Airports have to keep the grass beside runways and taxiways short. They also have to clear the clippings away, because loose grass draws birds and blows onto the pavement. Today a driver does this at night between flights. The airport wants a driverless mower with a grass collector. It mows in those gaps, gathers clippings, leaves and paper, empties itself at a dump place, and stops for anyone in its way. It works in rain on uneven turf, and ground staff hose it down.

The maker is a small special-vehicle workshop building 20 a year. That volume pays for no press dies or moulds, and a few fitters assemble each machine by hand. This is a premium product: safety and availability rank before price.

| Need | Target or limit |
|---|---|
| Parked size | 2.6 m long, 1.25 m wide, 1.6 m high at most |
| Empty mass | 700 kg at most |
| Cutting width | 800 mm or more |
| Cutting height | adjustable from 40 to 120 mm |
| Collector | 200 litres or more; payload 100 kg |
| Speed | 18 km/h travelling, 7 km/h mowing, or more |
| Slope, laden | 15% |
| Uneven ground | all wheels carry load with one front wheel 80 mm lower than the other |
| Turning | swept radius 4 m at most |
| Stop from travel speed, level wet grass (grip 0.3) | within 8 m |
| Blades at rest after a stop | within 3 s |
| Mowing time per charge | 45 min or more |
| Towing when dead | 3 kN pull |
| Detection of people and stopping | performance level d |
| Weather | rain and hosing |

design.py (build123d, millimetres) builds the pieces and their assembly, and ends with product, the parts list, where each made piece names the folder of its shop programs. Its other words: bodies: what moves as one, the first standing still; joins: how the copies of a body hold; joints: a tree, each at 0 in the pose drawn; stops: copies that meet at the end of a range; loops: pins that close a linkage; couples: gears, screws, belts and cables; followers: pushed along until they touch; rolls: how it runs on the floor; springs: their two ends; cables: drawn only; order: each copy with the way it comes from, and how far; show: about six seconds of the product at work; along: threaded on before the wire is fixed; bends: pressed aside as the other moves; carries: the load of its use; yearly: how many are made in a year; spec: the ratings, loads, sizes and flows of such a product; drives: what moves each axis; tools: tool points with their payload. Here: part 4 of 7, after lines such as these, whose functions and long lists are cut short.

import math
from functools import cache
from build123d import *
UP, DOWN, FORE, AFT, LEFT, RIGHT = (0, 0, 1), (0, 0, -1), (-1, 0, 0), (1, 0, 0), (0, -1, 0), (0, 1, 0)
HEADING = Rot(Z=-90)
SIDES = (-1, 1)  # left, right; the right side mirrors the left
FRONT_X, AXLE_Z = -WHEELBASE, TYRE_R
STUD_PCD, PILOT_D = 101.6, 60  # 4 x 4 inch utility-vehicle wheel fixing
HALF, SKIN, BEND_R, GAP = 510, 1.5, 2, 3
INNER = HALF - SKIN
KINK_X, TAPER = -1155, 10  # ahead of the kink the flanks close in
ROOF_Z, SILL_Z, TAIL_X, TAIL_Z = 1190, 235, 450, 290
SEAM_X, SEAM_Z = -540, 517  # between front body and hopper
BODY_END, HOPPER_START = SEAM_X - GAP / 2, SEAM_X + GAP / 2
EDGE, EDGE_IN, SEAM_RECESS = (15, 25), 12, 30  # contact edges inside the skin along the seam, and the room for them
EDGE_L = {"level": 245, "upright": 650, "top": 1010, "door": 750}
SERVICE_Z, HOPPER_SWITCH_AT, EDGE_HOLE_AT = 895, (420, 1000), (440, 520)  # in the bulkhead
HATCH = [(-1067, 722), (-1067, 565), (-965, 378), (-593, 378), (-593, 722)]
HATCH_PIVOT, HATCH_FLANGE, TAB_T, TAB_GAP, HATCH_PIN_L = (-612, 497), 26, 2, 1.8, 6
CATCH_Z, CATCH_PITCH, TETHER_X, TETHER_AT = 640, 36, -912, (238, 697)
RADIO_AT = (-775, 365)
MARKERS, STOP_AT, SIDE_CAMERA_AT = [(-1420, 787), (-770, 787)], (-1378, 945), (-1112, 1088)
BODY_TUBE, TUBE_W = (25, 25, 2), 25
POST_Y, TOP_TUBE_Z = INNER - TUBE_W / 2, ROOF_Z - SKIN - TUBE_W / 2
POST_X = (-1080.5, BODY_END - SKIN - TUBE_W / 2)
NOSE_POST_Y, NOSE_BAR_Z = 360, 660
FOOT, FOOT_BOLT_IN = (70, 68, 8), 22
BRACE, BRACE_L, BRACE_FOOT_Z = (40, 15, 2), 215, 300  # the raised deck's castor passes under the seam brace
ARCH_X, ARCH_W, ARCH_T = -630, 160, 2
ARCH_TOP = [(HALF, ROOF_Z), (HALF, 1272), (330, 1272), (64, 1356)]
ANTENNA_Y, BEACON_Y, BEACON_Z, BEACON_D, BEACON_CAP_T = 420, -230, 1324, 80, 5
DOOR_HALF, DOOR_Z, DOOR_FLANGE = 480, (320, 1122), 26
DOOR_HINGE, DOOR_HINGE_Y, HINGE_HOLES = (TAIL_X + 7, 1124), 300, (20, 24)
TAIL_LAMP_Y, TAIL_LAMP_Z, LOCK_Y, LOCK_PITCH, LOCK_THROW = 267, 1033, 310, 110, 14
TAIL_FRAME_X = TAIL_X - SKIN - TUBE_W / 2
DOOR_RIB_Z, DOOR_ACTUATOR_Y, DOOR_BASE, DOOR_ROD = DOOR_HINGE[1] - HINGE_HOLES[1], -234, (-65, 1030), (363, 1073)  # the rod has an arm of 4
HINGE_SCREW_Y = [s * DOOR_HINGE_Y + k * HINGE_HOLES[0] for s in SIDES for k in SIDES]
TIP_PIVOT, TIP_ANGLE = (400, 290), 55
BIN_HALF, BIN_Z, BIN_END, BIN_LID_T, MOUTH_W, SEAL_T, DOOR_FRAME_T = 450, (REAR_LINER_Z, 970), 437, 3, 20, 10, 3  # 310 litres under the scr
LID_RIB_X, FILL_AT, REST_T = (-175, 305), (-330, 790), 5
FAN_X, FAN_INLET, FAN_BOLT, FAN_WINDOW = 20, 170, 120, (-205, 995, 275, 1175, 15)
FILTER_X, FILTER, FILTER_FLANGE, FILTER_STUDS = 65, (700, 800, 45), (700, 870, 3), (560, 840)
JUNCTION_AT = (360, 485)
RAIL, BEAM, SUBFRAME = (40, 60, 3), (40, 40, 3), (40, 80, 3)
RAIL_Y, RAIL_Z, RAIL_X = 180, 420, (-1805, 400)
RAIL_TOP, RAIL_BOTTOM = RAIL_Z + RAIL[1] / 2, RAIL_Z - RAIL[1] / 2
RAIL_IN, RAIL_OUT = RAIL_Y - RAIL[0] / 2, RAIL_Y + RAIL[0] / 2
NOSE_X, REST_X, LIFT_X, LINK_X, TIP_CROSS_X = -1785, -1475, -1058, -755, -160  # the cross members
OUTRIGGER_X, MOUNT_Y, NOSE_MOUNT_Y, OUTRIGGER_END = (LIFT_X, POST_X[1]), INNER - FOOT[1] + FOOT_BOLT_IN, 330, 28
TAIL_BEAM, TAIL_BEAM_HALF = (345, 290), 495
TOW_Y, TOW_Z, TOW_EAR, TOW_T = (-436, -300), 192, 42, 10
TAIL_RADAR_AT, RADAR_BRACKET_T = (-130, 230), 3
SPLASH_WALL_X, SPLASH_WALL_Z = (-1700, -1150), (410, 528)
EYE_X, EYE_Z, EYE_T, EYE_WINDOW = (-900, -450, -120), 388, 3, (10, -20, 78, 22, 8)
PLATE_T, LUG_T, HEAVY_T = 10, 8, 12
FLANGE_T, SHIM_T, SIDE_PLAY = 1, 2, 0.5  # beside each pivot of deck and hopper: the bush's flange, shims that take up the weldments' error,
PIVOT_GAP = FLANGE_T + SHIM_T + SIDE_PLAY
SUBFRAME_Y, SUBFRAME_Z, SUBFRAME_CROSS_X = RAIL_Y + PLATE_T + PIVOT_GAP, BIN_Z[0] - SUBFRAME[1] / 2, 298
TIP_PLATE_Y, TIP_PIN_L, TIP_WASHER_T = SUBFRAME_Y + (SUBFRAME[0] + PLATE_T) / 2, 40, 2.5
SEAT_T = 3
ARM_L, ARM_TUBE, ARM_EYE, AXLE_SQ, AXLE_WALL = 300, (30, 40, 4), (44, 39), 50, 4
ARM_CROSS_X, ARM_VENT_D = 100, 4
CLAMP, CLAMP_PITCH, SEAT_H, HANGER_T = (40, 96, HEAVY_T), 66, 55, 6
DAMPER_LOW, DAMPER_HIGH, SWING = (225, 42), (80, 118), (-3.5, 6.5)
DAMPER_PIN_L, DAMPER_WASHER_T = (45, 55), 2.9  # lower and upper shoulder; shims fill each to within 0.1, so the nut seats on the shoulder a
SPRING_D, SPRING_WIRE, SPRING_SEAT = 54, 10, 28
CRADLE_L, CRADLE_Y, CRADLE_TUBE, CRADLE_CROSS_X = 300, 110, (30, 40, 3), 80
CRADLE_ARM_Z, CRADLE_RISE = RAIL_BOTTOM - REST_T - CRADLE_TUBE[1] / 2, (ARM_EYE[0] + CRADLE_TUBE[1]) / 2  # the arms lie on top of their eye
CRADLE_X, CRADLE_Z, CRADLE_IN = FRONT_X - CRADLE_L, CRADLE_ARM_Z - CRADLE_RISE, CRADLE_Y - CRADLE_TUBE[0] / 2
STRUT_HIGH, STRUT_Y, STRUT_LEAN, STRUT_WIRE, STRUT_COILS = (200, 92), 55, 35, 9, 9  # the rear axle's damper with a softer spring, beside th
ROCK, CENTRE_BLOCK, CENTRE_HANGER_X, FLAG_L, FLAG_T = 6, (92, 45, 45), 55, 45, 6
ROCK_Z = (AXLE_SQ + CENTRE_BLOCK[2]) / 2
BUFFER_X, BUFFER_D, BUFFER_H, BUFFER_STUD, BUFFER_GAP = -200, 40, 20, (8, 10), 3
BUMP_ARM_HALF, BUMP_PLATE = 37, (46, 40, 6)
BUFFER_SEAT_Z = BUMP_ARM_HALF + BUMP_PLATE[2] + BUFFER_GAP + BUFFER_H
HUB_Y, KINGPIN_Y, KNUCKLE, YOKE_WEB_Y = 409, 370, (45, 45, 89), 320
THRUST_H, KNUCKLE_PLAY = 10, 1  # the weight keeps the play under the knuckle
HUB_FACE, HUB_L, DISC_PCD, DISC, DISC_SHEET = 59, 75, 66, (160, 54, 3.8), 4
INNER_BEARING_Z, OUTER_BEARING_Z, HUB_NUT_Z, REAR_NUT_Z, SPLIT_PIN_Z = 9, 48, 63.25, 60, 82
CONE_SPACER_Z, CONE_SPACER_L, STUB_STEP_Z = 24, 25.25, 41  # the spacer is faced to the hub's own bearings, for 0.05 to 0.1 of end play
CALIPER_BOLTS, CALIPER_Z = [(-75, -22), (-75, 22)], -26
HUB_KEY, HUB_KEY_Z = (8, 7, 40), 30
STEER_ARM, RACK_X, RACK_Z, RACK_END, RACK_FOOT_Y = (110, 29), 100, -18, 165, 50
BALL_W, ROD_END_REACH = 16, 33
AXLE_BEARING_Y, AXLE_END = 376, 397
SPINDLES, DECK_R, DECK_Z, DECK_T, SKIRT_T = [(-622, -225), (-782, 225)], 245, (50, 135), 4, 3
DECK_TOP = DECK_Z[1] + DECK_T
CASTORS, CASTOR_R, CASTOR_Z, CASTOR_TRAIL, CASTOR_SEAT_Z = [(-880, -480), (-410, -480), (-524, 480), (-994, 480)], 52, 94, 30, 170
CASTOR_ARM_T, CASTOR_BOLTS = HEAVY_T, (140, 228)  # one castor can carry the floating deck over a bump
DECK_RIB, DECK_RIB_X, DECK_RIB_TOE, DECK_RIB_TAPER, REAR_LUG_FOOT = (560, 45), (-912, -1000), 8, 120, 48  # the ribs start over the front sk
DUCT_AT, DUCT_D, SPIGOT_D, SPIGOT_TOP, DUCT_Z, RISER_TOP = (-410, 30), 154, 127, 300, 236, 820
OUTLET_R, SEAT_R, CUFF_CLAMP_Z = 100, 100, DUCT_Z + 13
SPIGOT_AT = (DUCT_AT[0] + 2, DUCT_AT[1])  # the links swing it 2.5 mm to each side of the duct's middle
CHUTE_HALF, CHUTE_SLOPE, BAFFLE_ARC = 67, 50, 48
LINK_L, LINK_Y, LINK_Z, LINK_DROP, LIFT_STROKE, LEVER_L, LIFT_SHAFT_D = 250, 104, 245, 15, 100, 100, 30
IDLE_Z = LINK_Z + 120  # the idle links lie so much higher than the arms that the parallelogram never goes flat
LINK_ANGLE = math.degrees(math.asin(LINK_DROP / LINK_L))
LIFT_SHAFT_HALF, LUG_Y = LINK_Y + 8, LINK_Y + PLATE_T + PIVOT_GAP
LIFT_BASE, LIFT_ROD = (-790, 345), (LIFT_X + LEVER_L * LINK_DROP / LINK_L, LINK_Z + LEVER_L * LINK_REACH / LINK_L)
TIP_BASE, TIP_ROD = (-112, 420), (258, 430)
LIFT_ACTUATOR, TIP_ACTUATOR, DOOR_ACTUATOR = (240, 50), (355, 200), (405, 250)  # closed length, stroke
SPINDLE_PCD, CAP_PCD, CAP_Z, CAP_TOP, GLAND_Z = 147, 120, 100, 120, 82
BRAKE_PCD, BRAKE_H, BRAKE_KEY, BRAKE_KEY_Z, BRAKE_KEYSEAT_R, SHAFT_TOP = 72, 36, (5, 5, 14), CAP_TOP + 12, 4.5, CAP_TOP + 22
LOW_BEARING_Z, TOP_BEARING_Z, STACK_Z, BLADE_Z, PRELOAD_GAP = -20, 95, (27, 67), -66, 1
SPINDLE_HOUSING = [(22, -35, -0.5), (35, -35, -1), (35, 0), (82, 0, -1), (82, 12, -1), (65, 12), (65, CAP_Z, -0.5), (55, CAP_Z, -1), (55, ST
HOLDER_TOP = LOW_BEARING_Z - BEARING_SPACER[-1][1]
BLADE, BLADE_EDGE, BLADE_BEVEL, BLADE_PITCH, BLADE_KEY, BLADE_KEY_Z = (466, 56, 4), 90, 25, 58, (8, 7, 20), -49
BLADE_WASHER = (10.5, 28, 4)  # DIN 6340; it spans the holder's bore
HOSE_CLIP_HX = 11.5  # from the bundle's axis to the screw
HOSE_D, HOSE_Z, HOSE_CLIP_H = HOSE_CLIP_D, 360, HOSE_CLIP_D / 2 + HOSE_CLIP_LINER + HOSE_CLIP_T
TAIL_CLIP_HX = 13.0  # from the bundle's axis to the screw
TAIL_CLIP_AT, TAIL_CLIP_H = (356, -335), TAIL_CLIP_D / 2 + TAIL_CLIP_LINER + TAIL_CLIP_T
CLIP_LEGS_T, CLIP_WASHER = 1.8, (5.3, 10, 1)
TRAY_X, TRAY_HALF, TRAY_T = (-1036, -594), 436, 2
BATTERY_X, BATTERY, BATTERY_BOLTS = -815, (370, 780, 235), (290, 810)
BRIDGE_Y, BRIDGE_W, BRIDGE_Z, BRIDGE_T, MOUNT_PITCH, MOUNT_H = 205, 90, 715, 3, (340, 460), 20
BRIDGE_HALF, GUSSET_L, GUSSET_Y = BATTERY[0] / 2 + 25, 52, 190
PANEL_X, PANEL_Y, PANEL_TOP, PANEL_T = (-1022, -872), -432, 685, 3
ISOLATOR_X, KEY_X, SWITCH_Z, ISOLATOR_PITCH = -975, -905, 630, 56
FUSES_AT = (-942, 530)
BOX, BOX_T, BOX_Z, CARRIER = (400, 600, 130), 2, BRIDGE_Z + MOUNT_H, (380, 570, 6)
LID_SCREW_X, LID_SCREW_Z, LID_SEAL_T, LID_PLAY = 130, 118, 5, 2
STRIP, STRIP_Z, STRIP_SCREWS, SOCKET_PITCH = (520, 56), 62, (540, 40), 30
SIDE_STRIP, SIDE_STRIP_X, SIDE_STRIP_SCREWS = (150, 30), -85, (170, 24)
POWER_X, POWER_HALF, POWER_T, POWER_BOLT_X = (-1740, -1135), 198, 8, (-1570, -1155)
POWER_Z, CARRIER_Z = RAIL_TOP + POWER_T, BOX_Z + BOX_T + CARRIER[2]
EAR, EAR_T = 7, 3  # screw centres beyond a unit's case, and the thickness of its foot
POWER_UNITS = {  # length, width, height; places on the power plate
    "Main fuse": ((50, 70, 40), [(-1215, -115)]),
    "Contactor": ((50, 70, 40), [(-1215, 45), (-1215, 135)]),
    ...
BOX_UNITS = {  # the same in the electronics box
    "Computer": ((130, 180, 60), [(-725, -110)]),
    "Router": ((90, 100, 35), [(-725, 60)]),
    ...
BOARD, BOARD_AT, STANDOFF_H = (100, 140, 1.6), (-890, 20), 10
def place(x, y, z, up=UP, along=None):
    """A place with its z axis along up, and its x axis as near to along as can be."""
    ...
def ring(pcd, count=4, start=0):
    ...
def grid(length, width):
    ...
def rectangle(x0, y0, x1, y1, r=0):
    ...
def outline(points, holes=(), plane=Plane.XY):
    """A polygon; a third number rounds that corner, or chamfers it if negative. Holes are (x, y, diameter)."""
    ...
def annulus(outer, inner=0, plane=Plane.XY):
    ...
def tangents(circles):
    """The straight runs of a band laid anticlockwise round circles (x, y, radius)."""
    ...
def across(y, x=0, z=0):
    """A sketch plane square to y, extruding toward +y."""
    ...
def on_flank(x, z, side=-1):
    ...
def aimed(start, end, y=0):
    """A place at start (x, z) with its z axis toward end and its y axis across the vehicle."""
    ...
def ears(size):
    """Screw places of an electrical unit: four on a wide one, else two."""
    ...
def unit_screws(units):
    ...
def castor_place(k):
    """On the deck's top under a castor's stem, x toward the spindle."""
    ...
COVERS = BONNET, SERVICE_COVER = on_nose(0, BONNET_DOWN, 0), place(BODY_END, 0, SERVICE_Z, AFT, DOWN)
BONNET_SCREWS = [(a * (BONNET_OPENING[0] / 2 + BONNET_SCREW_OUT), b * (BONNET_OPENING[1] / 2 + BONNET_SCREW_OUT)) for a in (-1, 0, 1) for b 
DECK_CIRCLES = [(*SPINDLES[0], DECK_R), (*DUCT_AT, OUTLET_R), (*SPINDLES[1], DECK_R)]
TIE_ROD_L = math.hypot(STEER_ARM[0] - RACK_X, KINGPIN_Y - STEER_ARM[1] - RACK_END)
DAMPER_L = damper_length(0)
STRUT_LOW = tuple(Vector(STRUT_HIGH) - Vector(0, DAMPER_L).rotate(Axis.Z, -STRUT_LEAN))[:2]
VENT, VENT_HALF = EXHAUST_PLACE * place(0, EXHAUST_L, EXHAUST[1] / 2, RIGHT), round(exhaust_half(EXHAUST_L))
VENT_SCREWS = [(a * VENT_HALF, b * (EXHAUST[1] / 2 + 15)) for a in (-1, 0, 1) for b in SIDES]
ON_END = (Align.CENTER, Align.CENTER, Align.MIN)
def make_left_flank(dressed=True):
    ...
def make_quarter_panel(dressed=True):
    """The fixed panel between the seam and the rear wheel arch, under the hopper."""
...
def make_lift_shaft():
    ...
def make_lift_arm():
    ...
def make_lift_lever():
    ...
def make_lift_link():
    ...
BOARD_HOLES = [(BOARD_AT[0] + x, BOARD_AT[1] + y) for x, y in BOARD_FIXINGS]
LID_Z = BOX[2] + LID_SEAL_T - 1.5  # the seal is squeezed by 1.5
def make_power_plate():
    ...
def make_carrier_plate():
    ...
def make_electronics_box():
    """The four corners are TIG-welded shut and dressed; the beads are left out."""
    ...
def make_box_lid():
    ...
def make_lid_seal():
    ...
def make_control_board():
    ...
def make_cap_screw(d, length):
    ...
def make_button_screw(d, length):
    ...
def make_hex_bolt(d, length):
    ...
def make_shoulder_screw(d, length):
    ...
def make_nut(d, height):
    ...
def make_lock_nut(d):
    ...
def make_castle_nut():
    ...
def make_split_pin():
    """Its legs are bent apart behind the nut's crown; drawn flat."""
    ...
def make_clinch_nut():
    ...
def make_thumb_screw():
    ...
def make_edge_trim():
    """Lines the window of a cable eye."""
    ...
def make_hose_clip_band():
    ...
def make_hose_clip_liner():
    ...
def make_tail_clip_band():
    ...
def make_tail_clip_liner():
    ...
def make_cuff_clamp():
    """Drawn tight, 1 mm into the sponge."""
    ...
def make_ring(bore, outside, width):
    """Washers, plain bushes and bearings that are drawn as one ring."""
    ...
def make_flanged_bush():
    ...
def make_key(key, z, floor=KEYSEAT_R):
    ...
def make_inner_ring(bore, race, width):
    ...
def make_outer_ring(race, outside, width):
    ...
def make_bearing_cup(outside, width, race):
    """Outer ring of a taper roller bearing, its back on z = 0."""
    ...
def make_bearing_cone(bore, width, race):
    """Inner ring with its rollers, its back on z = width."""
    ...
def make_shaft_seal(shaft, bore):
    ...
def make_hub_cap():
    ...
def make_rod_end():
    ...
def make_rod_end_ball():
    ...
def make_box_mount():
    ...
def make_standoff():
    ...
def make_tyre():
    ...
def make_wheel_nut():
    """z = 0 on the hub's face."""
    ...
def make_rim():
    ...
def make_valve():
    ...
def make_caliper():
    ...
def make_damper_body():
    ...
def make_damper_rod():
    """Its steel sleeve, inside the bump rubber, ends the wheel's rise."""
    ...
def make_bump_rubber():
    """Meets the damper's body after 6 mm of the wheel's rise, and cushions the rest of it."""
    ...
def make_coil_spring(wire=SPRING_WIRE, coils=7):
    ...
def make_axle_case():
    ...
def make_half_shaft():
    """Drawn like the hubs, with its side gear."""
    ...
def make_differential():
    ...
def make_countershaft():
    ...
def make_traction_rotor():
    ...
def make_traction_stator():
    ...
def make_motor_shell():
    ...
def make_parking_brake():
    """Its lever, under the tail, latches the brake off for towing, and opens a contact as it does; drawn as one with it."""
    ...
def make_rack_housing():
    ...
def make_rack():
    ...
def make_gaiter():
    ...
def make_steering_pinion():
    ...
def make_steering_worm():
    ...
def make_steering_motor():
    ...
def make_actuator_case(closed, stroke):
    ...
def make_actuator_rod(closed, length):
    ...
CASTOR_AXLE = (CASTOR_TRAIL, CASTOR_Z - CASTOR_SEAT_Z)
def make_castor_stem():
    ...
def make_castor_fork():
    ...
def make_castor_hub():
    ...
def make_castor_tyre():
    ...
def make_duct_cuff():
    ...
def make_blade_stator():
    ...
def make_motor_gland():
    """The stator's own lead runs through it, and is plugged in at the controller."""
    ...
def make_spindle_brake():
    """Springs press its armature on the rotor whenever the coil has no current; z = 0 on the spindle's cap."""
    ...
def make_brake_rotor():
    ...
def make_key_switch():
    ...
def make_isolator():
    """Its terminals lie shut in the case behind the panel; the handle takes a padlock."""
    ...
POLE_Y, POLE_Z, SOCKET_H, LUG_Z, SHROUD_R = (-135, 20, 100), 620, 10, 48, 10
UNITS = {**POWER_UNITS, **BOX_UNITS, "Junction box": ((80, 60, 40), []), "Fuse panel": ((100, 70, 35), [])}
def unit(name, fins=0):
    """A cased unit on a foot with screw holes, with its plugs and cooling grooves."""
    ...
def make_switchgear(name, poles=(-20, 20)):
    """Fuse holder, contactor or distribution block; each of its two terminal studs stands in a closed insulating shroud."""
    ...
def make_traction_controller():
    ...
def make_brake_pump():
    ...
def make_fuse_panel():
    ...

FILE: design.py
def make_battery():
    length, width, height = BATTERY
    with BuildPart() as part:
        extrude(outline(rectangle(-length / 2, -width / 2, length / 2, width / 2, 10)), height)
        extrude(outline(rectangle(15 - length / 2, -width / 2 - 32, length / 2 - 15, width / 2 + 32, 6), [(*p, 9) for p in grid(*BATTERY_BOLTS)]), 4)
        for y in POLE_Y:
            extrude(annulus(24, 0, Plane((-length / 2, y, POLE_Z - RAIL_TOP - TRAY_T), RIGHT, FORE)), 20)
        extrude(annulus(56, 0, across(-width / 2, 0, 150)), -25)  # charging socket, behind the left hatch
    return part.part


STRIP_ROW, STRIP_OUT, STRIP_IN = 14, 20, 14
STRIP_PLUGS = [(SOCKET_PITCH * k, z) for z in (STRIP_ROW, -STRIP_ROW) for k in range(-8, 9)]
POWER_PLUGS = [(SOCKET_PITCH * k, -STRIP_ROW) for k in (4, 6)]  # M23: the 24 V branches, and the hopper's cable


def make_side_strip():
    """z = 0 on the box's right wall."""
    x, y = SIDE_STRIP[0] / 2, SIDE_STRIP[1] / 2
    with BuildPart() as part:
        extrude(outline(rectangle(-x - 20, -y - 10, x + 20, y + 10, 5), [(*p, 4) for p in grid(*SIDE_STRIP_SCREWS)]), 8)
        extrude(outline(rectangle(1 - x, 1 - y, x - 1, y - 1, 4)), -STRIP_IN)
        with GridLocations(SOCKET_PITCH, 0, 5, 1):
            Cylinder(8, STRIP_OUT, align=ON_END)
    return part.part

def make_socket_strip():
    """z = 0 on the box's front wall."""
    with BuildPart() as part:
        extrude(outline(rectangle(-STRIP[0] / 2 - 20, -38, STRIP[0] / 2 + 20, 38, 5), [(*p, 4) for p in grid(*STRIP_SCREWS)]), 8)
        extrude(outline(rectangle(1 - STRIP[0] / 2, 1 - STRIP[1] / 2, STRIP[0] / 2 - 1, STRIP[1] / 2 - 1, 4)), -STRIP_IN)
        with Locations(*STRIP_PLUGS):
            Cylinder(8, STRIP_OUT, align=ON_END)
        with Locations(*POWER_PLUGS):
            Cylinder(13, STRIP_OUT, align=ON_END)
    return part.part


# ---------------------------------------------------------------- places; corners run front left, front right, rear left, rear right
CORNERS = [(x, s) for x in (FRONT_X, 0) for s in SIDES]
HUBS = [place(x, s * HUB_Y, AXLE_Z, (0, s, 0)) for x, s in CORNERS]
WHEELS = [hub * Rot(Z=a) for hub, a in zip(HUBS, (-90, 0, 0, 0))]
ARMS = [Pos(-ARM_L, s * RAIL_Y, AXLE_Z) for s in SIDES]
DAMPERS = [arm * aimed(DAMPER_LOW, DAMPER_HIGH) for arm in ARMS]
DAMPER_FORKS = [(ARM_TUBE[0] + 2 * HANGER_T, 0), (RAIL[0] + 2 * HANGER_T, DAMPER_L)]  # width over the plates, and place along the damper
DAMPER_PINS = [[spot * place(0, s * width / 2, z, (0, s, 0)) for spot, s in zip(DAMPERS, SIDES)] for width, z in DAMPER_FORKS]
FRONT_AXLE, REAR_AXLE = Pos(FRONT_X, 0, AXLE_Z), Pos(0, 0, AXLE_Z)
CRADLE = Pos(CRADLE_X, 0, CRADLE_Z)
CRADLE_ARMS = [CRADLE * Pos(0, s * CRADLE_Y, 0) for s in SIDES]
ARM_PIVOTS = ARMS + CRADLE_ARMS
STRUT = CRADLE * Pos(0, STRUT_Y, 0) * aimed(STRUT_LOW, STRUT_HIGH)
STRUT_PINS = [STRUT * place(0, -width / 2, z, LEFT) for width, z in DAMPER_FORKS]
BUFFERS = [FRONT_AXLE * Pos(BUFFER_X, s * RAIL_Y, BUFFER_SEAT_Z) for s in SIDES]
HOSE_CLIPS = [place(FRONT_X + BUFFER_X, s * (RAIL_Y - BEAM[1] / 2), HOSE_Z, (0, -s, 0), DOWN) for s in SIDES]
TAIL_CLIP = place(*TAIL_CLIP_AT, TAIL_BEAM[1] + BEAM[1] / 2, UP, FORE)
CLIP_SCREWS = [*(spot * Pos(HOSE_CLIP_HX, 0, CLIP_LEGS_T) for spot in HOSE_CLIPS), TAIL_CLIP * Pos(TAIL_CLIP_HX, 0, CLIP_LEGS_T)]
CENTRE = FRONT_AXLE * Pos(0, 0, ROCK_Z)
FLAG = CENTRE * Pos(-CENTRE_HANGER_X - (PLATE_T + FLAG_T) / 2, 0, 0)
KINGPINS = [Pos(FRONT_X, s * KINGPIN_Y, AXLE_Z) for s in SIDES]
TIE_ENDS = [(Vector(FRONT_X + STEER_ARM[0], s * (KINGPIN_Y - STEER_ARM[1]), AXLE_Z), Vector(FRONT_X + RACK_X, s * RACK_END, AXLE_Z)) for s in SIDES]
ROD_ENDS = [place(*a, a - b, Vector(UP).cross(a - b)) for ends in TIE_ENDS for a, b in (ends, ends[::-1])]
FLANKS = [place(0, s * HALF, 0, (0, s, 0)) for s in SIDES]
TAPERS = [Pos(KINK_X, s * HALF, 0) * Rot(Z=s * TAPER) * place(0, 0, 0, (0, s, 0)) for s in SIDES]
FEET = [Pos(x, s * y, RAIL_TOP) * Rot(Z=90 - 90 * s) for x, y in ((OUTRIGGER_X[0], MOUNT_Y), (OUTRIGGER_X[1], MOUNT_Y), (NOSE_X, NOSE_MOUNT_Y)) for s in SIDES]
HATCH_ENDS = [(HATCH[0][1] - GAP, 1), (HATCH[2][1] + GAP, -1)]
HATCH_PINS = [place(HATCH_PIVOT[0], s * HATCH_PIVOT[1], z, (0, 0, up), (-s * up, 0, 0)) for s in SIDES for z, up in HATCH_ENDS]
CABLE_EYES = [place(x, s * RAIL_OUT, EYE_Z, (s, 0, 0), (0, s, 0)) for s in SIDES for x in EYE_X]
BONNET_BOSSES = [cover * Pos(*p) for cover in COVERS for p in BONNET_SCREWS]
VENT_NUTS = [VENT * Pos(*p) for p in VENT_SCREWS]
HOPPER_SWITCH, EDGE_HOLE = (place(BODY_END, *spot, AFT) for spot in (HOPPER_SWITCH_AT, EDGE_HOLE_AT))
LEVEL_EDGES = [place(BODY_END + EDGE[1] + 2 + EDGE_L["level"] / 2, s * (HALF - EDGE_IN), SEAM_Z - GAP, UP, LEFT) for s in SIDES]
UPRIGHT_EDGES = [place(BODY_END, s * (HALF - EDGE_IN), SEAM_Z + EDGE_L["upright"] / 2, AFT) for s in SIDES]
TOP_EDGE = place(BODY_END, 0, ROOF_Z - EDGE_IN, AFT, DOWN)
DOOR_EDGES = [place(TAIL_X - DOOR_FLANGE, s * (DOOR_HALF - SKIN), DOOR_Z[0] + 10 + EDGE_L["door"] / 2, (0, -s, 0), FORE) for s in SIDES]
FILTER_PLACES = [Pos(FILTER_X + x, y, BIN_Z[1]) for x, y in grid(*FILTER_STUDS)]
CATCHES = [place(POST_X[0] + TUBE_W / 2, s * POST_Y, CATCH_Z, AFT, (0, 0, s)) for s in SIDES]
MARKER_LAMPS = [on_flank(*p, s) for s in SIDES for p in MARKERS]
SIDE_CAMERAS, STOP_BUTTONS = ([on_flank(*p, s) for s in SIDES] for p in (SIDE_CAMERA_AT, STOP_AT))
TAIL_LAMPS = [place(TAIL_X, s * TAIL_LAMP_Y, TAIL_LAMP_Z, AFT) for s in SIDES]
ANTENNAS = [Pos(ARCH_X, s * ANTENNA_Y, ARCH_TOP[1][1]) for s in SIDES]
HINGES = [Pos(DOOR_HINGE[0], s * DOOR_HINGE_Y, DOOR_HINGE[1]) for s in SIDES]
HINGE_SCREWS = [place(TAIL_X, y, DOOR_HINGE[1] + up * HINGE_HOLES[1], AFT) for up in (1, -1) for y in HINGE_SCREW_Y]
LOCKS = [Pos(TAIL_FRAME_X, s * LOCK_Y, TAIL_Z) for s in SIDES]
JUNCTION = place(JUNCTION_AT[0], -TIP_PLATE_Y - PLATE_T / 2, JUNCTION_AT[1], LEFT)
FILL_SENSOR = place(FILL_AT[0], SKIN - BIN_HALF, FILL_AT[1], RIGHT)
TAIL_RADAR = place(TAIL_BEAM[0] + BEAM[0] / 2 + RADAR_BRACKET_T, *TAIL_RADAR_AT, AFT, DOWN)
RADIO = Pos(*RADIO_AT, ROOF_Z)
ISOLATOR, KEY_SWITCH = (place(x, PANEL_Y, SWITCH_Z, LEFT) for x in (ISOLATOR_X, KEY_X))
FUSE_PANEL = place(FUSES_AT[0], PANEL_Y, FUSES_AT[1], LEFT)
FUSE_EARS = [FUSE_PANEL * Pos(*p) for p in ears(UNITS["Fuse panel"][0])]
FAN = Pos(FAN_X, 0, BIN_Z[1] + BIN_LID_T)
HOUSINGS = [Pos(*p, DECK_TOP) for p in SPINDLES]
SPINDLE_PLACES = [spot * Rot(Z=-90 * s) for spot, s in zip(HOUSINGS, SIDES)]
GLANDS = [spot * place(-SPINDLE_HOUSING[5][0], 0, GLAND_Z, FORE) for spot in HOUSINGS]
BRAKES = [spot * Pos(0, 0, CAP_TOP) for spot in HOUSINGS]
BAFFLES = [CHUTE * Pos(p.X, p.Y, (DECK_Z[1] - DECK_Z[0]) * (s > 0)) * Rot(Z=180 + s * (BAFFLE_ARC - math.degrees(a))) * Rot(X=90 + 90 * s) for p, a, s in zip(CHUTE_SPINDLES, TONGUES, SIDES)]
RAMP_PLACE = place(*tangents(DECK_CIRCLES)[2][0], DECK_Z[0], UP, Vector(tangents(DECK_CIRCLES)[2][0]) - Vector(SPINDLES[1]))
CASTOR_PLACES = [Pos(*p, CASTOR_SEAT_Z) for p in CASTORS]
CASTOR_WHEELS = [spot * place(CASTOR_AXLE[0], 0, CASTOR_AXLE[1], LEFT) for spot in CASTOR_PLACES]
LIFT_ACTUATOR_PLACE, TIP_ACTUATOR_PLACE, DOOR_ACTUATOR_PLACE = aimed(LIFT_BASE, LIFT_ROD), aimed(TIP_BASE, TIP_ROD), aimed(DOOR_BASE, DOOR_ROD, DOOR_ACTUATOR_Y)
LIFT_OUT, TIP_OUT, DOOR_OUT = math.dist(LIFT_BASE, LIFT_ROD), math.dist(TIP_BASE, TIP_ROD), math.dist(DOOR_BASE, DOOR_ROD)
PIVOTS = [  # on the face of the bushed plate that takes the bush's flange, z toward the screw's thread
    *(place(LIFT_X, s * (LIFT_SHAFT_HALF + PIVOT_GAP), LINK_Z, (0, -s, 0)) for s in SIDES),
    *(place(x, s * (LINK_Y + PLATE_T / 2), z, (0, s, 0)) for x, z, s in DECK_PINS),
    *(place(LINK_X, s * (LINK_Y + PLATE_T / 2), IDLE_Z, (0, s, 0)) for s in SIDES),
    *(place(TIP_PIVOT[0], s * (TIP_PLATE_Y - PLATE_T / 2), TIP_PIVOT[1], (0, -s, 0)) for s in SIDES),
]
PIVOT_SHOULDER = round(PLATE_T + FLANGE_T + 2 * (SHIM_T + SIDE_PLAY))
PIVOT_HEADS = [spot * place(0, 0, PIVOT_GAP - PIVOT_SHOULDER, DOWN) for spot in PIVOTS]
TIP_PINS = [spot * Pos(0, 0, HEAVY_T) for spot in PIVOT_HEADS[8:]]
TIP_NUTS = [spot * place(0, 0, -PIVOT_SHOULDER - PLATE_T, DOWN) for spot in PIVOT_HEADS[8:]]
ACTUATOR_PINS = [place(x, y - 15, z, LEFT) for y, ends in ((0, (LIFT_BASE, LIFT_ROD, TIP_BASE, TIP_ROD)), (DOOR_ACTUATOR_Y, (DOOR_BASE, DOOR_ROD))) for x, z in ends]
EBOX = Pos(BATTERY_X, 0, BOX_Z)
STRIP_PLACE = place(BATTERY_X - BOX[0] / 2, 0, BOX_Z + STRIP_Z, FORE, LEFT)
SIDE_STRIP_PLACE = EBOX * place(SIDE_STRIP_X, BOX[1] / 2, STRIP_Z, RIGHT)
LID_SCREWS = [EBOX * place(x, y, LID_SCREW_Z, (0, y, 0)) for x, y in grid(2 * LID_SCREW_X, BOX[1])]
FLIP = Rot(X=180)


def behind(spot, t=SKIN):
    """The far face of a panel, looking away from it."""
    return spot * Pos(0, 0, -t) * FLIP


def copies(shape, places):
    return [HEADING * spot * shape for spot in places]


def unit_places(name):
    return [Pos(x, y, POWER_Z if name in POWER_UNITS else CARRIER_Z) for x, y in UNITS[name][1]]


if __name__ == "__main__":
    ACROSS = Rot(Z=90)
    assembly = Compound(children=[
        *copies(make_rail(), [Pos(RAIL_X[0], s * RAIL_Y, RAIL_Z) for s in SIDES]),  # Rail
        *copies(make_cross_member(), [Pos(x, 0, RAIL_Z) * ACROSS for x in (NOSE_X, LIFT_X, LINK_X, TIP_CROSS_X, REST_X)]),  # Cross member
        *copies(make_outrigger(), [Pos(x, s * RAIL_OUT, RAIL_TOP - BEAM[1] / 2) * Rot(Z=90 * s) for x in OUTRIGGER_X for s in SIDES]),  # Outrigger
        *copies(make_nose_outrigger(), [Pos(NOSE_X, s * RAIL_OUT, RAIL_TOP - BEAM[1] / 2) * Rot(Z=90 * s) for s in SIDES]),  # Nose outrigger
        *copies(make_battery_bearer(), [Pos(BATTERY_X + x, math.copysign(RAIL_OUT, y), RAIL_TOP - BEAM[1] / 2) * Rot(Z=math.copysign(90, y)) for x, y in grid(*BATTERY_BOLTS)]),  # Battery bearer
        *copies(make_cradle_hanger(), [arm * Pos(0, s * (RAIL[0] + HANGER_T) / 2, 0) for arm in CRADLE_ARMS for s in SIDES]),  # Cradle hanger
        *copies(make_upper_strut_lug(), [CRADLE * Pos(0, STRUT_Y + s * (DAMPER_FORKS[1][0] - HANGER_T) / 2, 0) for s in SIDES]),  # Upper strut lug
        *copies(make_buffer_post(), [spot * place(0, 0, LUG_T, (0, -s, 0), UP) for spot, s in zip(BUFFERS, SIDES)]),  # Buffer post
        *copies(make_buffer_seat(), BUFFERS),  # Buffer seat
        *copies(make_axle_buffer(), [spot * FLIP for spot in BUFFERS]),  # Axle buffer
        *copies(make_splash_wall(), [Pos(sum(SPLASH_WALL_X) / 2, 0, 0) * Rot(Z=90 - 90 * s) for s in SIDES]),  # Splash wall
        *copies(make_drop_plate(), [Pos(0, s * (RAIL_OUT + PLATE_T / 2), 0) for s in SIDES]),  # Drop plate
        HEADING * Pos(TAIL_BEAM[0], 0, TAIL_BEAM[1]) * ACROSS * make_tail_beam(),  # Tail beam-1
        *copies(make_pivot_cheek(), [Pos(0, s * (RAIL_OUT + PLATE_T + PIVOT_SHOULDER + HEAVY_T / 2), 0) for s in SIDES]),  # Pivot cheek
        HEADING * TAIL_RADAR * make_radar_bracket(),  # Radar bracket-1
        *copies(make_arm_hanger(), [arm * Pos(0, s * (RAIL[0] + HANGER_T) / 2, 0) for arm in ARMS for s in SIDES]),  # Arm hanger
        *copies(make_shaft_hanger(), [Pos(LIFT_X, s * (LIFT_SHAFT_HALF + PIVOT_GAP + PLATE_T / 2), LINK_Z) for s in SIDES]),  # Shaft hanger
        *copies(make_link_hanger(), [Pos(LINK_X, s * LUG_Y, IDLE_Z) for s in SIDES]),  # Link hanger
        HEADING * make_lift_lug(),  # Lift lug-1
        HEADING * make_tip_lug(),  # Tip lug-1
        *copies(make_cable_eye(), CABLE_EYES),  # Cable eye
        *copies(make_edge_trim(), CABLE_EYES),  # Edge trim
        HEADING * Pos(0, 0, RAIL_TOP) * make_duct_seat(),  # Duct seat-1
        HEADING * Pos(*DUCT_AT, DUCT_Z) * make_duct(),  # Duct-1
        HEADING * Pos(0, 0, RAIL_TOP) * make_battery_tray(),  # Battery tray-1
        *copies(make_bridge(), [Pos(BATTERY_X, s * BRIDGE_Y, 0) for s in SIDES]),  # Bridge
        *copies(make_bridge_gusset(), [Pos(BATTERY_X + k * BRIDGE_HALF, s * GUSSET_Y, RAIL_TOP) * Rot(Z=90 - 90 * k) for s in SIDES for k in SIDES]),  # Bridge gusset
        HEADING * make_switch_panel(),  # Switch panel-1
        HEADING * Pos(TAIL_BEAM[0], 0, 0) * make_tow_loop(),  # Tow loop-1
        *copies(make_cap_screw(8, 25), [Pos(TAIL_BEAM[0], y, TAIL_BEAM[1] - BEAM[1] / 2 + BEAM[2]) for y in TOW_BOLT_Y]),  # Tow bolt
        *copies(make_lock_nut(8), [place(TAIL_BEAM[0], y, TAIL_BEAM[1] - BEAM[1] / 2 - TOW_T, DOWN) for y in TOW_BOLT_Y]),  # Tow nut
        HEADING * Pos(*DUCT_AT, DUCT_Z) * make_duct_cuff(),  # Duct cuff-1
        HEADING * Pos(*DUCT_AT, CUFF_CLAMP_Z) * make_cuff_clamp(),  # Cuff clamp-1
        *copies(make_hose_clip_band(), HOSE_CLIPS),  # Hose clip
        *copies(make_hose_clip_liner(), HOSE_CLIPS),  # Hose clip liner
        HEADING * TAIL_CLIP * make_tail_clip_band(),  # Cable clip-1
        HEADING * TAIL_CLIP * make_tail_clip_liner(),  # Cable clip liner-1
        *copies(make_ring(*CLIP_WASHER), CLIP_SCREWS),  # Clip washer
        *copies(make_button_screw(5, 8), [spot * Pos(0, 0, CLIP_WASHER[2]) for spot in CLIP_SCREWS]),  # Clip screw
        HEADING * Pos(*DUCT_AT, RAIL_TOP + SEAT_T) * make_duct_seal(),  # Duct seal-1
        *copies(make_rest_shim(), [Pos(DUCT_AT[0], s * SUBFRAME_Y, RAIL_TOP + SEAT_T) for s in SIDES]),  # Rest shim
        *copies(make_rest_pad(), [Pos(DUCT_AT[0], s * SUBFRAME_Y, SUBFRAME_Z - SUBFRAME[1] / 2 - REST_T) for s in SIDES]),  # Rest pad
        *copies(make_rest_pad(), [Pos(REST_X, s * CRADLE_Y, RAIL_BOTTOM - REST_T) * ACROSS for s in SIDES]),  # Rest pad

        *copies(make_arm_eye(), ARM_PIVOTS),  # Arm eye
        *copies(make_arm_tube(), [arm * Pos(ARM_EYE[0] / 2, 0, 0) for arm in ARMS]),  # Arm tube
        HEADING * Pos(ARM_CROSS_X - ARM_L, 0, AXLE_Z) * ACROSS * Rot(X=90) * make_arm_cross(),  # Arm cross-1
        *copies(make_arm_flange(), [arm * Pos(ARM_END, 0, 0) for arm in ARMS]),  # Arm flange
        *copies(make_damper_lug(), [arm * Pos(0, s * (ARM_TUBE[0] + HANGER_T) / 2, 0) for arm in ARMS for s in SIDES]),  # Damper lug
        *copies(make_axle_clamp(), [arm * Pos(ARM_L + AXLE_SQ / 2, 0, 0) for arm in ARMS]),  # Axle clamp
        *copies(make_cap_screw(10, 80), [arm * place(ARM_END, 0, s * CLAMP_PITCH / 2, FORE) for arm in ARMS for s in SIDES]),  # Clamp screw
        *copies(make_ring(18.06, 25.5, ARM_EYE[1]), [arm * place(0, -ARM_EYE[1] / 2, 0, RIGHT) for arm in ARM_PIVOTS]),  # Arm bush
        *copies(make_ring(12.1, 18, RAIL[0]), [arm * place(0, -RAIL[0] / 2, 0, RIGHT) for arm in ARM_PIVOTS]),  # Arm sleeve
        *copies(make_hex_bolt(12, 70), [arm * place(0, s * (RAIL[0] / 2 + HANGER_T), 0, (0, s, 0)) for arm, s in zip(ARM_PIVOTS, 2 * SIDES)]),  # Arm bolt
        *copies(make_lock_nut(12), [arm * place(0, -s * (RAIL[0] / 2 + HANGER_T), 0, (0, -s, 0)) for arm, s in zip(ARM_PIVOTS, 2 * SIDES)]),  # Arm nut
        *copies(make_damper_body(), DAMPERS),  # Damper body
        *copies(make_damper_rod(), DAMPERS),  # Damper rod
        *copies(make_bump_rubber(), DAMPERS),  # Bump rubber
        *copies(make_coil_spring(), [spot * Pos(0, 0, SPRING_SEAT) for spot in DAMPERS]),  # Coil spring
        *copies(make_shoulder_screw(10, DAMPER_PIN_L[0]), DAMPER_PINS[0]),  # Lower damper bolt
        *copies(make_shoulder_screw(10, DAMPER_PIN_L[1]), DAMPER_PINS[1]),  # Upper damper bolt
        *copies(make_ring(10.1, 16, DAMPER_WASHER_T), [behind(spot, width) for spots, (width, _) in zip(DAMPER_PINS, DAMPER_FORKS) for spot in spots]),  # Damper washer
        *copies(make_lock_nut(8), [behind(spot, length) for spots, length in zip(DAMPER_PINS, DAMPER_PIN_L) for spot in spots]),  # Damper nut

        *copies(make_cradle_arm(), [arm * Pos(-ARM_EYE[0] / 2, 0, CRADLE_RISE) for arm in CRADLE_ARMS]),  # Cradle arm
        HEADING * CRADLE * Pos(CRADLE_CROSS_X, 0, CRADLE_RISE) * ACROSS * make_cradle_cross(),  # Cradle cross-1
        *copies(make_centre_hanger(), [CENTRE * Pos(s * CENTRE_HANGER_X, 0, 0) for s in SIDES]),  # Centre hanger
        *copies(make_axle_horn(), [FRONT_AXLE * Pos(0, s * CRADLE_Y, 0) for s in SIDES]),  # Axle horn
        *copies(make_lower_strut_lug(), [CRADLE * Pos(0, STRUT_Y + s * (DAMPER_FORKS[0][0] - HANGER_T) / 2, 0) for s in SIDES]),  # Lower strut lug
        HEADING * STRUT * make_damper_body(),  # Front damper body-1
        HEADING * STRUT * make_damper_rod(),  # Front damper rod-1
        HEADING * STRUT * Pos(0, 0, SPRING_SEAT) * make_coil_spring(STRUT_WIRE, STRUT_COILS),  # Front coil spring-1
        HEADING * STRUT_PINS[0] * make_shoulder_screw(10, DAMPER_PIN_L[0]),  # Lower damper bolt-3
        HEADING * STRUT_PINS[1] * make_shoulder_screw(10, DAMPER_PIN_L[1]),  # Upper damper bolt-3
        *copies(make_ring(10.1, 16, DAMPER_WASHER_T), [behind(spot, width) for spot, (width, _) in zip(STRUT_PINS, DAMPER_FORKS)]),  # Damper washer
        *copies(make_lock_nut(8), [behind(spot, length) for spot, length in zip(STRUT_PINS, DAMPER_PIN_L)]),  # Damper nut

        HEADING * FRONT_AXLE * ACROSS * make_axle_beam(),  # Axle beam-1
        *copies(make_bump_arm(), [FRONT_AXLE * Pos(0, s * RAIL_Y, 0) for s in SIDES]),  # Bump arm

        *copies(make_bump_plate(), [FRONT_AXLE * Pos(BUFFER_X, s * RAIL_Y, BUMP_ARM_HALF) for s in SIDES]),  # Bump plate
        HEADING * CENTRE * make_centre_block(),  # Centre block-1
        HEADING * CENTRE * place(0, 0, 0, AFT) * make_centre_pin(),  # Centre pin-1
        HEADING * FLAG * make_pin_flag(),  # Pin flag-1
        HEADING * FLAG * place(-FLAG_T / 2, 0, FLAG_L, FORE) * make_hex_bolt(8, 16),  # Flag screw-1
        *copies(make_ring(20.03, 23.06, 25), [CENTRE * place(s * CENTRE_BLOCK[0] / 2, 0, 0, (-s, 0, 0)) for s in SIDES]),  # Centre bush
        *copies(make_ring(21, 37, 3), [CENTRE * place(s * (CENTRE_BLOCK[0] / 2 + 0.5), 0, 0, (s, 0, 0)) for s in SIDES]),  # Centre washer
        *copies(make_yoke_web(), [Pos(FRONT_X, s * (YOKE_WEB_Y + HEAVY_T / 2), AXLE_Z) for s in SIDES]),  # Yoke web
        *copies(make_yoke_plate(), [pin * Rot(Z=90 + 90 * s) * Pos(0, 0, z) for pin, s in zip(KINGPINS, SIDES) for z in (YOKE_Z[0] - PLATE_T, YOKE_Z[1])]),  # Yoke plate
        *copies(make_knuckle(), [pin * Rot(Z=90 - 90 * s) for pin, s in zip(KINGPINS, SIDES)]),  # Knuckle
        *copies(make_stub_axle(), HUBS[:2]),  # Stub axle
        *copies(make_steering_arm(), [pin * Pos(0, 0, -(BALL_W + HEAVY_T) / 2) * Rot(X=90 + 90 * s) for pin, s in zip(KINGPINS, SIDES)]),  # Steering arm
        *copies(make_caliper_bracket(), HUBS[:2]),  # Caliper bracket
        *copies(make_ring(20.03, 23.06, 25), [pin * Pos(0, 0, z) for pin in KINGPINS for z in (-KNUCKLE[2] / 2, KNUCKLE[2] / 2 - 25)]),  # Kingpin bush
        *copies(make_ring(21, 35, THRUST_H / 2), [pin * Pos(0, 0, KNUCKLE[2] / 2) for pin in KINGPINS]),  # Thrust race
        *copies(make_ring(20, 35, THRUST_H / 2), [pin * Pos(0, 0, (KNUCKLE[2] + THRUST_H) / 2) for pin in KINGPINS]),  # Thrust washer
        *copies(make_shoulder_screw(20, 120), [pin * Pos(0, 0, YOKE_Z[1] + PLATE_T) for pin in KINGPINS]),  # Kingpin
        *copies(make_lock_nut(16), [pin * Pos(0, 0, YOKE_Z[0] - PLATE_T) * FLIP for pin in KINGPINS]),  # Kingpin nut
        HEADING * FRONT_AXLE * make_rack_housing(),  # Rack housing-1
        HEADING * FRONT_AXLE * make_rack(),  # Rack-1
        HEADING * FRONT_AXLE * make_steering_pinion(),  # Steering pinion-1
        HEADING * FRONT_AXLE * make_steering_worm(),  # Steering worm-1
        HEADING * FRONT_AXLE * make_steering_motor(),  # Steering motor-1
        *copies(make_gaiter(), [FRONT_AXLE * Pos(RACK_X, 0, RACK_Z) * Rot(Z=90 - 90 * s) for s in SIDES]),  # Gaiter
        *copies(make_cap_screw(8, 20), [FRONT_AXLE * place(AXLE_SQ / 2 - AXLE_WALL, s * RACK_FOOT_Y, 0, FORE) for s in SIDES]),  # Rack bolt
        *copies(make_tie_rod(), [spot * Pos(0, 0, -TIE_ROD_L / 2) for spot in ROD_ENDS[::2]]),  # Tie rod
        *copies(make_rod_end(), ROD_ENDS),  # Rod end
        *copies(make_rod_end_ball(), [Pos(spot.position) for spot in ROD_ENDS]),  # Rod end ball
        *copies(make_nut(12, 6), [spot * Pos(0, 0, -ROD_END_REACH) for spot in ROD_ENDS]),  # Jam nut
        *copies(make_hex_bolt(12, 30), [Pos(spot.position) * Pos(0, 0, BALL_W / 2) for spot in ROD_ENDS]),  # Rod end bolt

        HEADING * REAR_AXLE * make_axle_case(),  # Axle case-1
        HEADING * REAR_AXLE * make_differential(),  # Differential-1
        HEADING * REAR_AXLE * make_countershaft(),  # Countershaft-1
        HEADING * REAR_AXLE * make_traction_rotor(),  # Traction rotor-1
        HEADING * REAR_AXLE * make_traction_stator(),  # Traction stator-1
        HEADING * REAR_AXLE * make_motor_shell(),  # Motor shell-1
        HEADING * REAR_AXLE * make_parking_brake(),  # Parking brake-1
        *copies(make_half_shaft(), HUBS[2:]),  # Half shaft
        *copies(make_ring(30.06, 55, 13), [hub * Pos(0, 0, AXLE_BEARING_Y + 0.1 - HUB_Y) for hub in HUBS[2:]]),  # Axle bearing
        *copies(make_shaft_seal(30, 55), [behind(hub, HUB_Y - AXLE_END) for hub in HUBS[2:]]),  # Axle seal

        *copies(make_front_hub(), HUBS[:2]),  # Front hub
        *copies(make_rear_hub(), HUBS[2:]),  # Rear hub
        *copies(make_bearing_cup(52, 13, 20.5), [hub * Pos(0, 0, INNER_BEARING_Z + 16.25) * FLIP for hub in HUBS[:2]]),  # Inner cup
        *copies(make_bearing_cone(25, 16.25, 20.5), [hub * Pos(0, 0, INNER_BEARING_Z + 16.25) * FLIP for hub in HUBS[:2]]),  # Inner cone
        *copies(make_bearing_cup(47, 12, 18.5), [hub * Pos(0, 0, OUTER_BEARING_Z) for hub in HUBS[:2]]),  # Outer cup
        *copies(make_bearing_cone(20, 15.25, 18.5), [hub * Pos(0, 0, OUTER_BEARING_Z) for hub in HUBS[:2]]),  # Outer cone
        *copies(make_shaft_seal(35, 52), HUBS[:2]),  # Hub seal
        *copies(make_cone_spacer(), [hub * Pos(0, 0, CONE_SPACER_Z) for hub in HUBS[:2]]),  # Cone spacer
        *copies(make_key(HUB_KEY, HUB_KEY_Z), HUBS[2:]),  # Hub key
        *copies(make_ring(17, 30, 3), [hub * Pos(0, 0, HUB_NUT_Z) for hub in HUBS[:2]]),  # Hub washer
        *copies(make_castle_nut(), [hub * Pos(0, 0, HUB_NUT_Z + 3) for hub in HUBS[:2]]),  # Castle nut
        *copies(make_split_pin(), [hub * Pos(0, 0, SPLIT_PIN_Z) for hub in HUBS[:2]]),  # Split pin
        *copies(make_ring(17, 40, 6), [hub * Pos(0, 0, REAR_NUT_Z) for hub in HUBS[2:]]),  # Thick washer
        *copies(make_lock_nut(16), [hub * Pos(0, 0, REAR_NUT_Z + 6) for hub in HUBS[2:]]),  # Hub nut
        *copies(make_hub_cap(), [hub * Pos(0, 0, HUB_L) for hub in HUBS]),  # Hub cap
        *copies(make_brake_disc(), HUBS),  # Brake disc
        *copies(make_cap_screw(6, 16), [hub * Pos(*p, -DISC[2]) * FLIP for hub in HUBS for p in ring(DISC_PCD, start=45)]),  # Disc screw
        *copies(make_caliper(), HUBS),  # Caliper
        *copies(make_cap_screw(8, 20), [hub * Pos(*p, CALIPER_Z - LUG_T) * FLIP for hub in HUBS for p in CALIPER_BOLTS]),  # Caliper screw
        *copies(make_cap_screw(12, 30), [hub * Pos(*p, HUB_FACE - 10) * FLIP for hub in HUBS for p in ring(STUD_PCD)]),  # Wheel stud
        *copies(make_wheel_nut(), [hub * Pos(*p, HUB_FACE) for hub in HUBS for p in ring(STUD_PCD)]),  # Wheel nut
        *copies(make_rim(), WHEELS),  # Rim
        *copies(make_tyre(), WHEELS),  # Tyre
        *copies(make_valve(), [wheel * Pos(*ring(200, 1, 225)[0]) for wheel in WHEELS]),  # Valve

        HEADING * Pos(0, 0, DECK_Z[1]) * make_deck_top(),  # Deck top-1
        HEADING * make_left_skirt(),  # Left skirt-1
        HEADING * make_right_skirt(),  # Right skirt-1
        HEADING * Pos(*SPIGOT_AT, DECK_TOP) * make_spigot(),  # Spigot-1
        *copies(make_deck_lug(), [Pos(x, s * LUG_Y, z) for x, z, s in DECK_PINS[:2]]),  # Deck lug
        *copies(make_rear_lug(), [Pos(x, s * LUG_Y, z) for x, z, s in DECK_PINS[2:]]),  # Rear lug
        *copies(make_deck_rib(), [Pos(x, s * (LUG_Y + (PLATE_T + DECK_T) / 2), DECK_TOP) for x, s in zip(DECK_RIB_X, SIDES)]),  # Deck rib
        HEADING * CHUTE * make_chute(),  # Chute-1
        *copies(make_baffle(), BAFFLES),  # Baffle
        HEADING * RAMP_PLACE * make_nose_ramp(),  # Nose ramp-1
        *copies(make_castor_arm(), [castor_place(k) for k in range(4)]),  # Castor arm
        *copies(make_hex_bolt(8, 30), [place(*p, DECK_Z[1], DOWN) for p in CASTOR_HOLES]),  # Castor arm bolt
        *copies(make_lock_nut(8), [Pos(*p, DECK_TOP + CASTOR_ARM_T) for p in CASTOR_HOLES]),  # Castor arm nut
        *copies(make_castor_stem(), CASTOR_PLACES),  # Castor stem
        *copies(make_castor_fork(), CASTOR_PLACES),  # Castor fork
        *copies(make_castor_hub(), CASTOR_WHEELS),  # Castor hub
        *copies(make_castor_tyre(), CASTOR_WHEELS),  # Castor tyre
        *copies(make_lock_nut(12), [spot * Pos(0, 0, CASTOR_ARM_T) for spot in CASTOR_PLACES]),  # Castor nut
        *copies(make_spindle_housing(), HOUSINGS),  # Spindle housing
        *copies(make_spindle_cap(), HOUSINGS),  # Spindle cap
        *copies(make_spindle_shaft(), SPINDLE_PLACES),  # Spindle shaft
        *copies(make_blade_stator(), SPINDLE_PLACES),  # Blade stator
        *copies(make_ring(30.04, 65, STACK_Z[1] - STACK_Z[0]), [spot * Pos(0, 0, STACK_Z[0]) for spot in SPINDLE_PLACES]),  # Blade rotor
        *copies(make_outer_ring(33.6, 52, 15), [spot * Pos(0, 0, LOW_BEARING_Z) for spot in SPINDLE_PLACES]),  # Lower outer ring
        *copies(make_inner_ring(25, 33.6, 15), [spot * Pos(0, 0, LOW_BEARING_Z) for spot in SPINDLE_PLACES]),  # Lower inner ring
        *copies(make_outer_ring(28.6, 47, 14), [spot * Pos(0, 0, TOP_BEARING_Z) for spot in SPINDLE_PLACES]),  # Upper outer ring
        *copies(make_inner_ring(20, 28.6, 14), [spot * Pos(0, 0, TOP_BEARING_Z) for spot in SPINDLE_PLACES]),  # Upper inner ring
        *copies(make_ring(40, 46, PRELOAD_GAP), [spot * Pos(0, 0, TOP_BEARING_Z + 14) for spot in SPINDLE_PLACES]),  # Preload washer
        *copies(make_cap_screw(5, 30), [spot * Pos(*p, CAP_TOP) for spot in SPINDLE_PLACES for p in ring(CAP_PCD, start=45)]),  # Cap screw
        *copies(make_hex_bolt(8, 16), [spot * Pos(*p, -DECK_T) * FLIP for spot in SPINDLE_PLACES for p in ring(SPINDLE_PCD, start=45)]),  # Spindle bolt
        *copies(make_motor_gland(), GLANDS),  # Motor gland
        *copies(make_key(BRAKE_KEY, BRAKE_KEY_Z, BRAKE_KEYSEAT_R), SPINDLE_PLACES),  # Brake key
        *copies(make_spindle_brake(), BRAKES),  # Spindle brake
        *copies(make_brake_rotor(), [spot * Pos(0, 0, CAP_TOP) for spot in SPINDLE_PLACES]),  # Brake rotor
        *copies(make_cap_screw(4, 45), [spot * Pos(*p, BRAKE_H) for spot in BRAKES for p in ring(BRAKE_PCD, 3)]),  # Brake screw
        *copies(make_bearing_spacer(), [spot * Pos(0, 0, HOLDER_TOP) for spot in SPINDLE_PLACES]),  # Bearing spacer
        *copies(make_key(BLADE_KEY, BLADE_KEY_Z), SPINDLE_PLACES),  # Blade key
        *copies(make_blade_holder(), SPINDLE_PLACES),  # Blade holder
        HEADING * SPINDLE_PLACES[0] * Pos(0, 0, BLADE_Z - BLADE[2]) * make_blade(),  # Blade-1
        HEADING * SPINDLE_PLACES[1] * Pos(0, 0, BLADE_Z - BLADE[2]) * make_counter_blade(),  # Counter blade-1
        *copies(make_ring(*BLADE_WASHER), [spot * Pos(0, 0, BLADE_Z - BLADE[2]) * FLIP for spot in SPINDLE_PLACES]),  # Blade washer
        *copies(make_hex_bolt(10, 25), [spot * Pos(0, 0, BLADE_Z - BLADE[2] - BLADE_WASHER[2]) * FLIP for spot in SPINDLE_PLACES]),  # Blade bolt
        *copies(make_hex_bolt(8, 16), [spot * Pos(*p, BLADE_Z - BLADE[2]) * FLIP for spot in SPINDLE_PLACES for p in ring(BLADE_PITCH, 2)]),  # Blade screw

        HEADING * place(LIFT_X, 0, LINK_Z, RIGHT) * make_lift_shaft(),  # Lift shaft-1
        *copies(make_lift_arm(), [Pos(LIFT_X, s * LINK_Y, LINK_Z) * Rot(Y=LINK_ANGLE) for s in SIDES]),  # Lift arm
        HEADING * Pos(LIFT_X, 0, LINK_Z) * Rot(Y=LINK_ANGLE) * make_lift_lever(),  # Lift lever-1
        *copies(make_lift_link(), [Pos(LINK_X, s * LINK_Y, IDLE_Z) * Rot(Y=LINK_ANGLE) for s in SIDES]),  # Lift link
        *copies(make_flanged_bush(), PIVOTS),  # Pivot bush
        *copies(make_ring(12.1, 18, SHIM_T), [spot * Pos(0, 0, PIVOT_GAP - SHIM_T) for spot in PIVOTS]),  # Pivot shim
        *copies(make_ring(12.1, 18, SHIM_T), [spot * FLIP for spot in PIVOT_HEADS]),  # Head shim
        *copies(make_shoulder_screw(12, PIVOT_SHOULDER), PIVOT_HEADS[:8]),  # Pivot screw
        *copies(make_shoulder_screw(12, TIP_PIN_L), TIP_PINS),  # Tip pin
        *copies(make_ring(13, 24, TIP_WASHER_T), TIP_NUTS),  # Tip washer
        *copies(make_lock_nut(10), [spot * Pos(0, 0, TIP_WASHER_T) for spot in TIP_NUTS]),  # Tip nut
        HEADING * LIFT_ACTUATOR_PLACE * make_actuator_case(*LIFT_ACTUATOR),  # Lift actuator-1
        HEADING * LIFT_ACTUATOR_PLACE * make_actuator_rod(LIFT_ACTUATOR[0], LIFT_OUT),  # Lift rod-1
        HEADING * TIP_ACTUATOR_PLACE * make_actuator_case(*TIP_ACTUATOR),  # Tip actuator-1
        HEADING * TIP_ACTUATOR_PLACE * make_actuator_rod(TIP_ACTUATOR[0], TIP_OUT),  # Tip rod-1
        HEADING * DOOR_ACTUATOR_PLACE * make_actuator_case(*DOOR_ACTUATOR),  # Door actuator-1
        HEADING * DOOR_ACTUATOR_PLACE * make_actuator_rod(DOOR_ACTUATOR[0], DOOR_OUT),  # Door rod-1
        *copies(make_shoulder_screw(12, 30), ACTUATOR_PINS),  # Actuator pin
        *copies(make_lock_nut(10), [behind(spot, 30) for spot in ACTUATOR_PINS]),  # Actuator nut

        HEADING * Pos(BATTERY_X, 0, RAIL_TOP + TRAY_T) * make_battery(),  # Battery-1
        *copies(make_cap_screw(8, 20), [place(BATTERY_X + x, y, RAIL_TOP - BEAM[2], DOWN) for x, y in grid(*BATTERY_BOLTS)]),  # Battery bolt
        *copies(make_lock_nut(8), [Pos(BATTERY_X + x, y, RAIL_TOP + TRAY_T + 4) for x, y in grid(*BATTERY_BOLTS)]),  # Battery nut
        HEADING * ISOLATOR * make_isolator(),  # Isolator-1
        *copies(make_button_screw(5, 12), [ISOLATOR * Pos(s * ISOLATOR_PITCH / 2, 0) for s in SIDES]),  # Isolator screw
        HEADING * KEY_SWITCH * make_key_switch(),  # Key switch-1
        HEADING * FUSE_PANEL * make_fuse_panel(),  # Fuse panel-1
        *copies(make_cap_screw(5, 16), [spot * Pos(0, 0, EAR_T) for spot in FUSE_EARS]),  # Fuse screw
        *copies(make_lock_nut(5), [behind(spot, PANEL_T) for spot in FUSE_EARS]),  # Fuse nut
        HEADING * Pos(0, 0, RAIL_TOP) * make_power_plate(),  # Power plate-1
        *copies(make_cap_screw(8, 25), [place(x, s * RAIL_Y, RAIL_TOP - RAIL[2], DOWN) for x in POWER_BOLT_X for s in SIDES]),  # Power plate screw
        *copies(make_lock_nut(8), [Pos(x, s * RAIL_Y, POWER_Z) for x in POWER_BOLT_X for s in SIDES]),  # Power plate nut
        *copies(make_switchgear("Main fuse"), unit_places("Main fuse")),  # Main fuse
        *copies(make_switchgear("Contactor"), unit_places("Contactor")),  # Contactor
        *copies(make_switchgear("Distribution block", (-60, 75)), unit_places("Distribution block")),  # Distribution block
        *copies(make_brake_pump(), unit_places("Brake pump")),  # Brake pump
        *copies(make_traction_controller(), unit_places("Traction controller")),  # Traction controller
        *copies(unit("Converter", 3), unit_places("Converter")),  # Converter
        *copies(unit("Motor controller", 4), unit_places("Motor controller")),  # Motor controller
        *copies(make_cap_screw(5, 10), [Pos(*p, POWER_Z + EAR_T) for p in unit_screws(POWER_UNITS)]),  # Power unit screw
        *copies(make_box_mount(), [Pos(BATTERY_X + x, y, BRIDGE_Z) for x, y in grid(*MOUNT_PITCH)]),  # Box mount
        *copies(make_lock_nut(6), [place(BATTERY_X + x, y, BRIDGE_Z - BRIDGE_T, DOWN) for x, y in grid(*MOUNT_PITCH)]),  # Mount nut
        HEADING * EBOX * make_electronics_box(),  # Electronics box-1
        HEADING * Pos(0, 0, BOX_Z + BOX_T) * make_carrier_plate(),  # Carrier plate-1
        *copies(make_cap_screw(6, 14), [Pos(BATTERY_X + x, y, CARRIER_Z) for x, y in grid(*MOUNT_PITCH)]),  # Mount screw
        HEADING * STRIP_PLACE * make_socket_strip(),  # Socket strip-1
        HEADING * SIDE_STRIP_PLACE * make_side_strip(),  # Side strip-1
        *copies(make_cap_screw(4, 10), [behind(spot * Pos(*p), BOX_T) for spot, screws in ((STRIP_PLACE, STRIP_SCREWS), (SIDE_STRIP_PLACE, SIDE_STRIP_SCREWS)) for p in grid(*screws)]),  # Strip screw
        *copies(unit("Computer", 5), unit_places("Computer")),  # Computer
        *copies(unit("Router"), unit_places("Router")),  # Router
        *copies(unit("Ethernet switch"), unit_places("Ethernet switch")),  # Ethernet switch
        *copies(unit("Safety relay"), unit_places("Safety relay")),  # Safety relay
        *copies(unit("Inertial unit"), unit_places("Inertial unit")),  # Inertial unit
        *copies(unit("Actuator driver", 2), unit_places("Actuator driver")),  # Actuator driver
        *copies(make_cap_screw(4, 8), [Pos(*p, CARRIER_Z + EAR_T) for p in unit_screws(BOX_UNITS)]),  # Box unit screw
        *copies(make_standoff(), [Pos(*p, CARRIER_Z) for p in BOARD_HOLES]),  # Standoff
        HEADING * Pos(*BOARD_AT, CARRIER_Z + STANDOFF_H) * make_control_board(),  # Control board-1
        *copies(make_cap_screw(3, 6), [Pos(*p, CARRIER_Z + STANDOFF_H + BOARD[2]) for p in BOARD_HOLES]),  # Board screw
        HEADING * EBOX * make_box_lid(),  # Box lid-1
        HEADING * EBOX * Pos(0, 0, LID_Z - LID_SEAL_T) * make_lid_seal(),  # Lid seal-1
        *copies(make_clinch_nut(), [behind(spot, BOX_T) for spot in LID_SCREWS]),  # Lid nut
        *copies(make_ring(5.3, 15, LID_PLAY), LID_SCREWS),  # Lid washer
        *copies(make_thumb_screw(), [spot * Pos(0, 0, LID_PLAY + BOX_T) for spot in LID_SCREWS]),  # Lid screw

        *copies(make_body_foot(), FEET),  # Body foot
        *copies(make_cap_screw(8, 12), [behind(foot, BEAM[2]) for foot in FEET]),  # Body bolt
        *copies(make_catch_post(), [place(POST_X[0], s * POST_Y, RAIL_TOP + FOOT[2], AFT, UP) for s in SIDES]),  # Catch post
        *copies(make_body_post(), [place(POST_X[1], s * POST_Y, RAIL_TOP + FOOT[2], AFT, UP) for s in SIDES]),  # Body post
        *copies(make_nose_post(), [place(NOSE_X, s * NOSE_POST_Y, RAIL_TOP + FOOT[2], AFT, UP) for s in SIDES]),  # Nose post
        *copies(make_cross_tube(), [Pos(x, 0, TOP_TUBE_Z) * ACROSS for x in POST_X]),  # Cross tube
        *copies(make_roof_rail(), [Pos(POST_X[0] + TUBE_W / 2, s * POST_Y, TOP_TUBE_Z) for s in SIDES]),  # Roof rail
        HEADING * Pos(ARCH_X, 0, TOP_TUBE_Z) * ACROSS * make_sensor_hoop(),  # Sensor hoop-1
        HEADING * Pos(NOSE_X, 0, NOSE_BAR_Z) * ACROSS * make_nose_bar(),  # Nose bar-1

        HEADING * make_left_flank(),  # Left flank-1
        HEADING * make_right_flank(),  # Right flank-1
        *copies(make_quarter_panel(), [Pos(0, s * (HALF - SKIN / 2), 0) for s in SIDES]),  # Quarter panel
        *copies(make_seam_brace(), [place(SEAM_X, s * (INNER - BRACE[1] / 2), BRACE_FOOT_Z, (0, s, 0), UP) for s in SIDES]),  # Seam brace
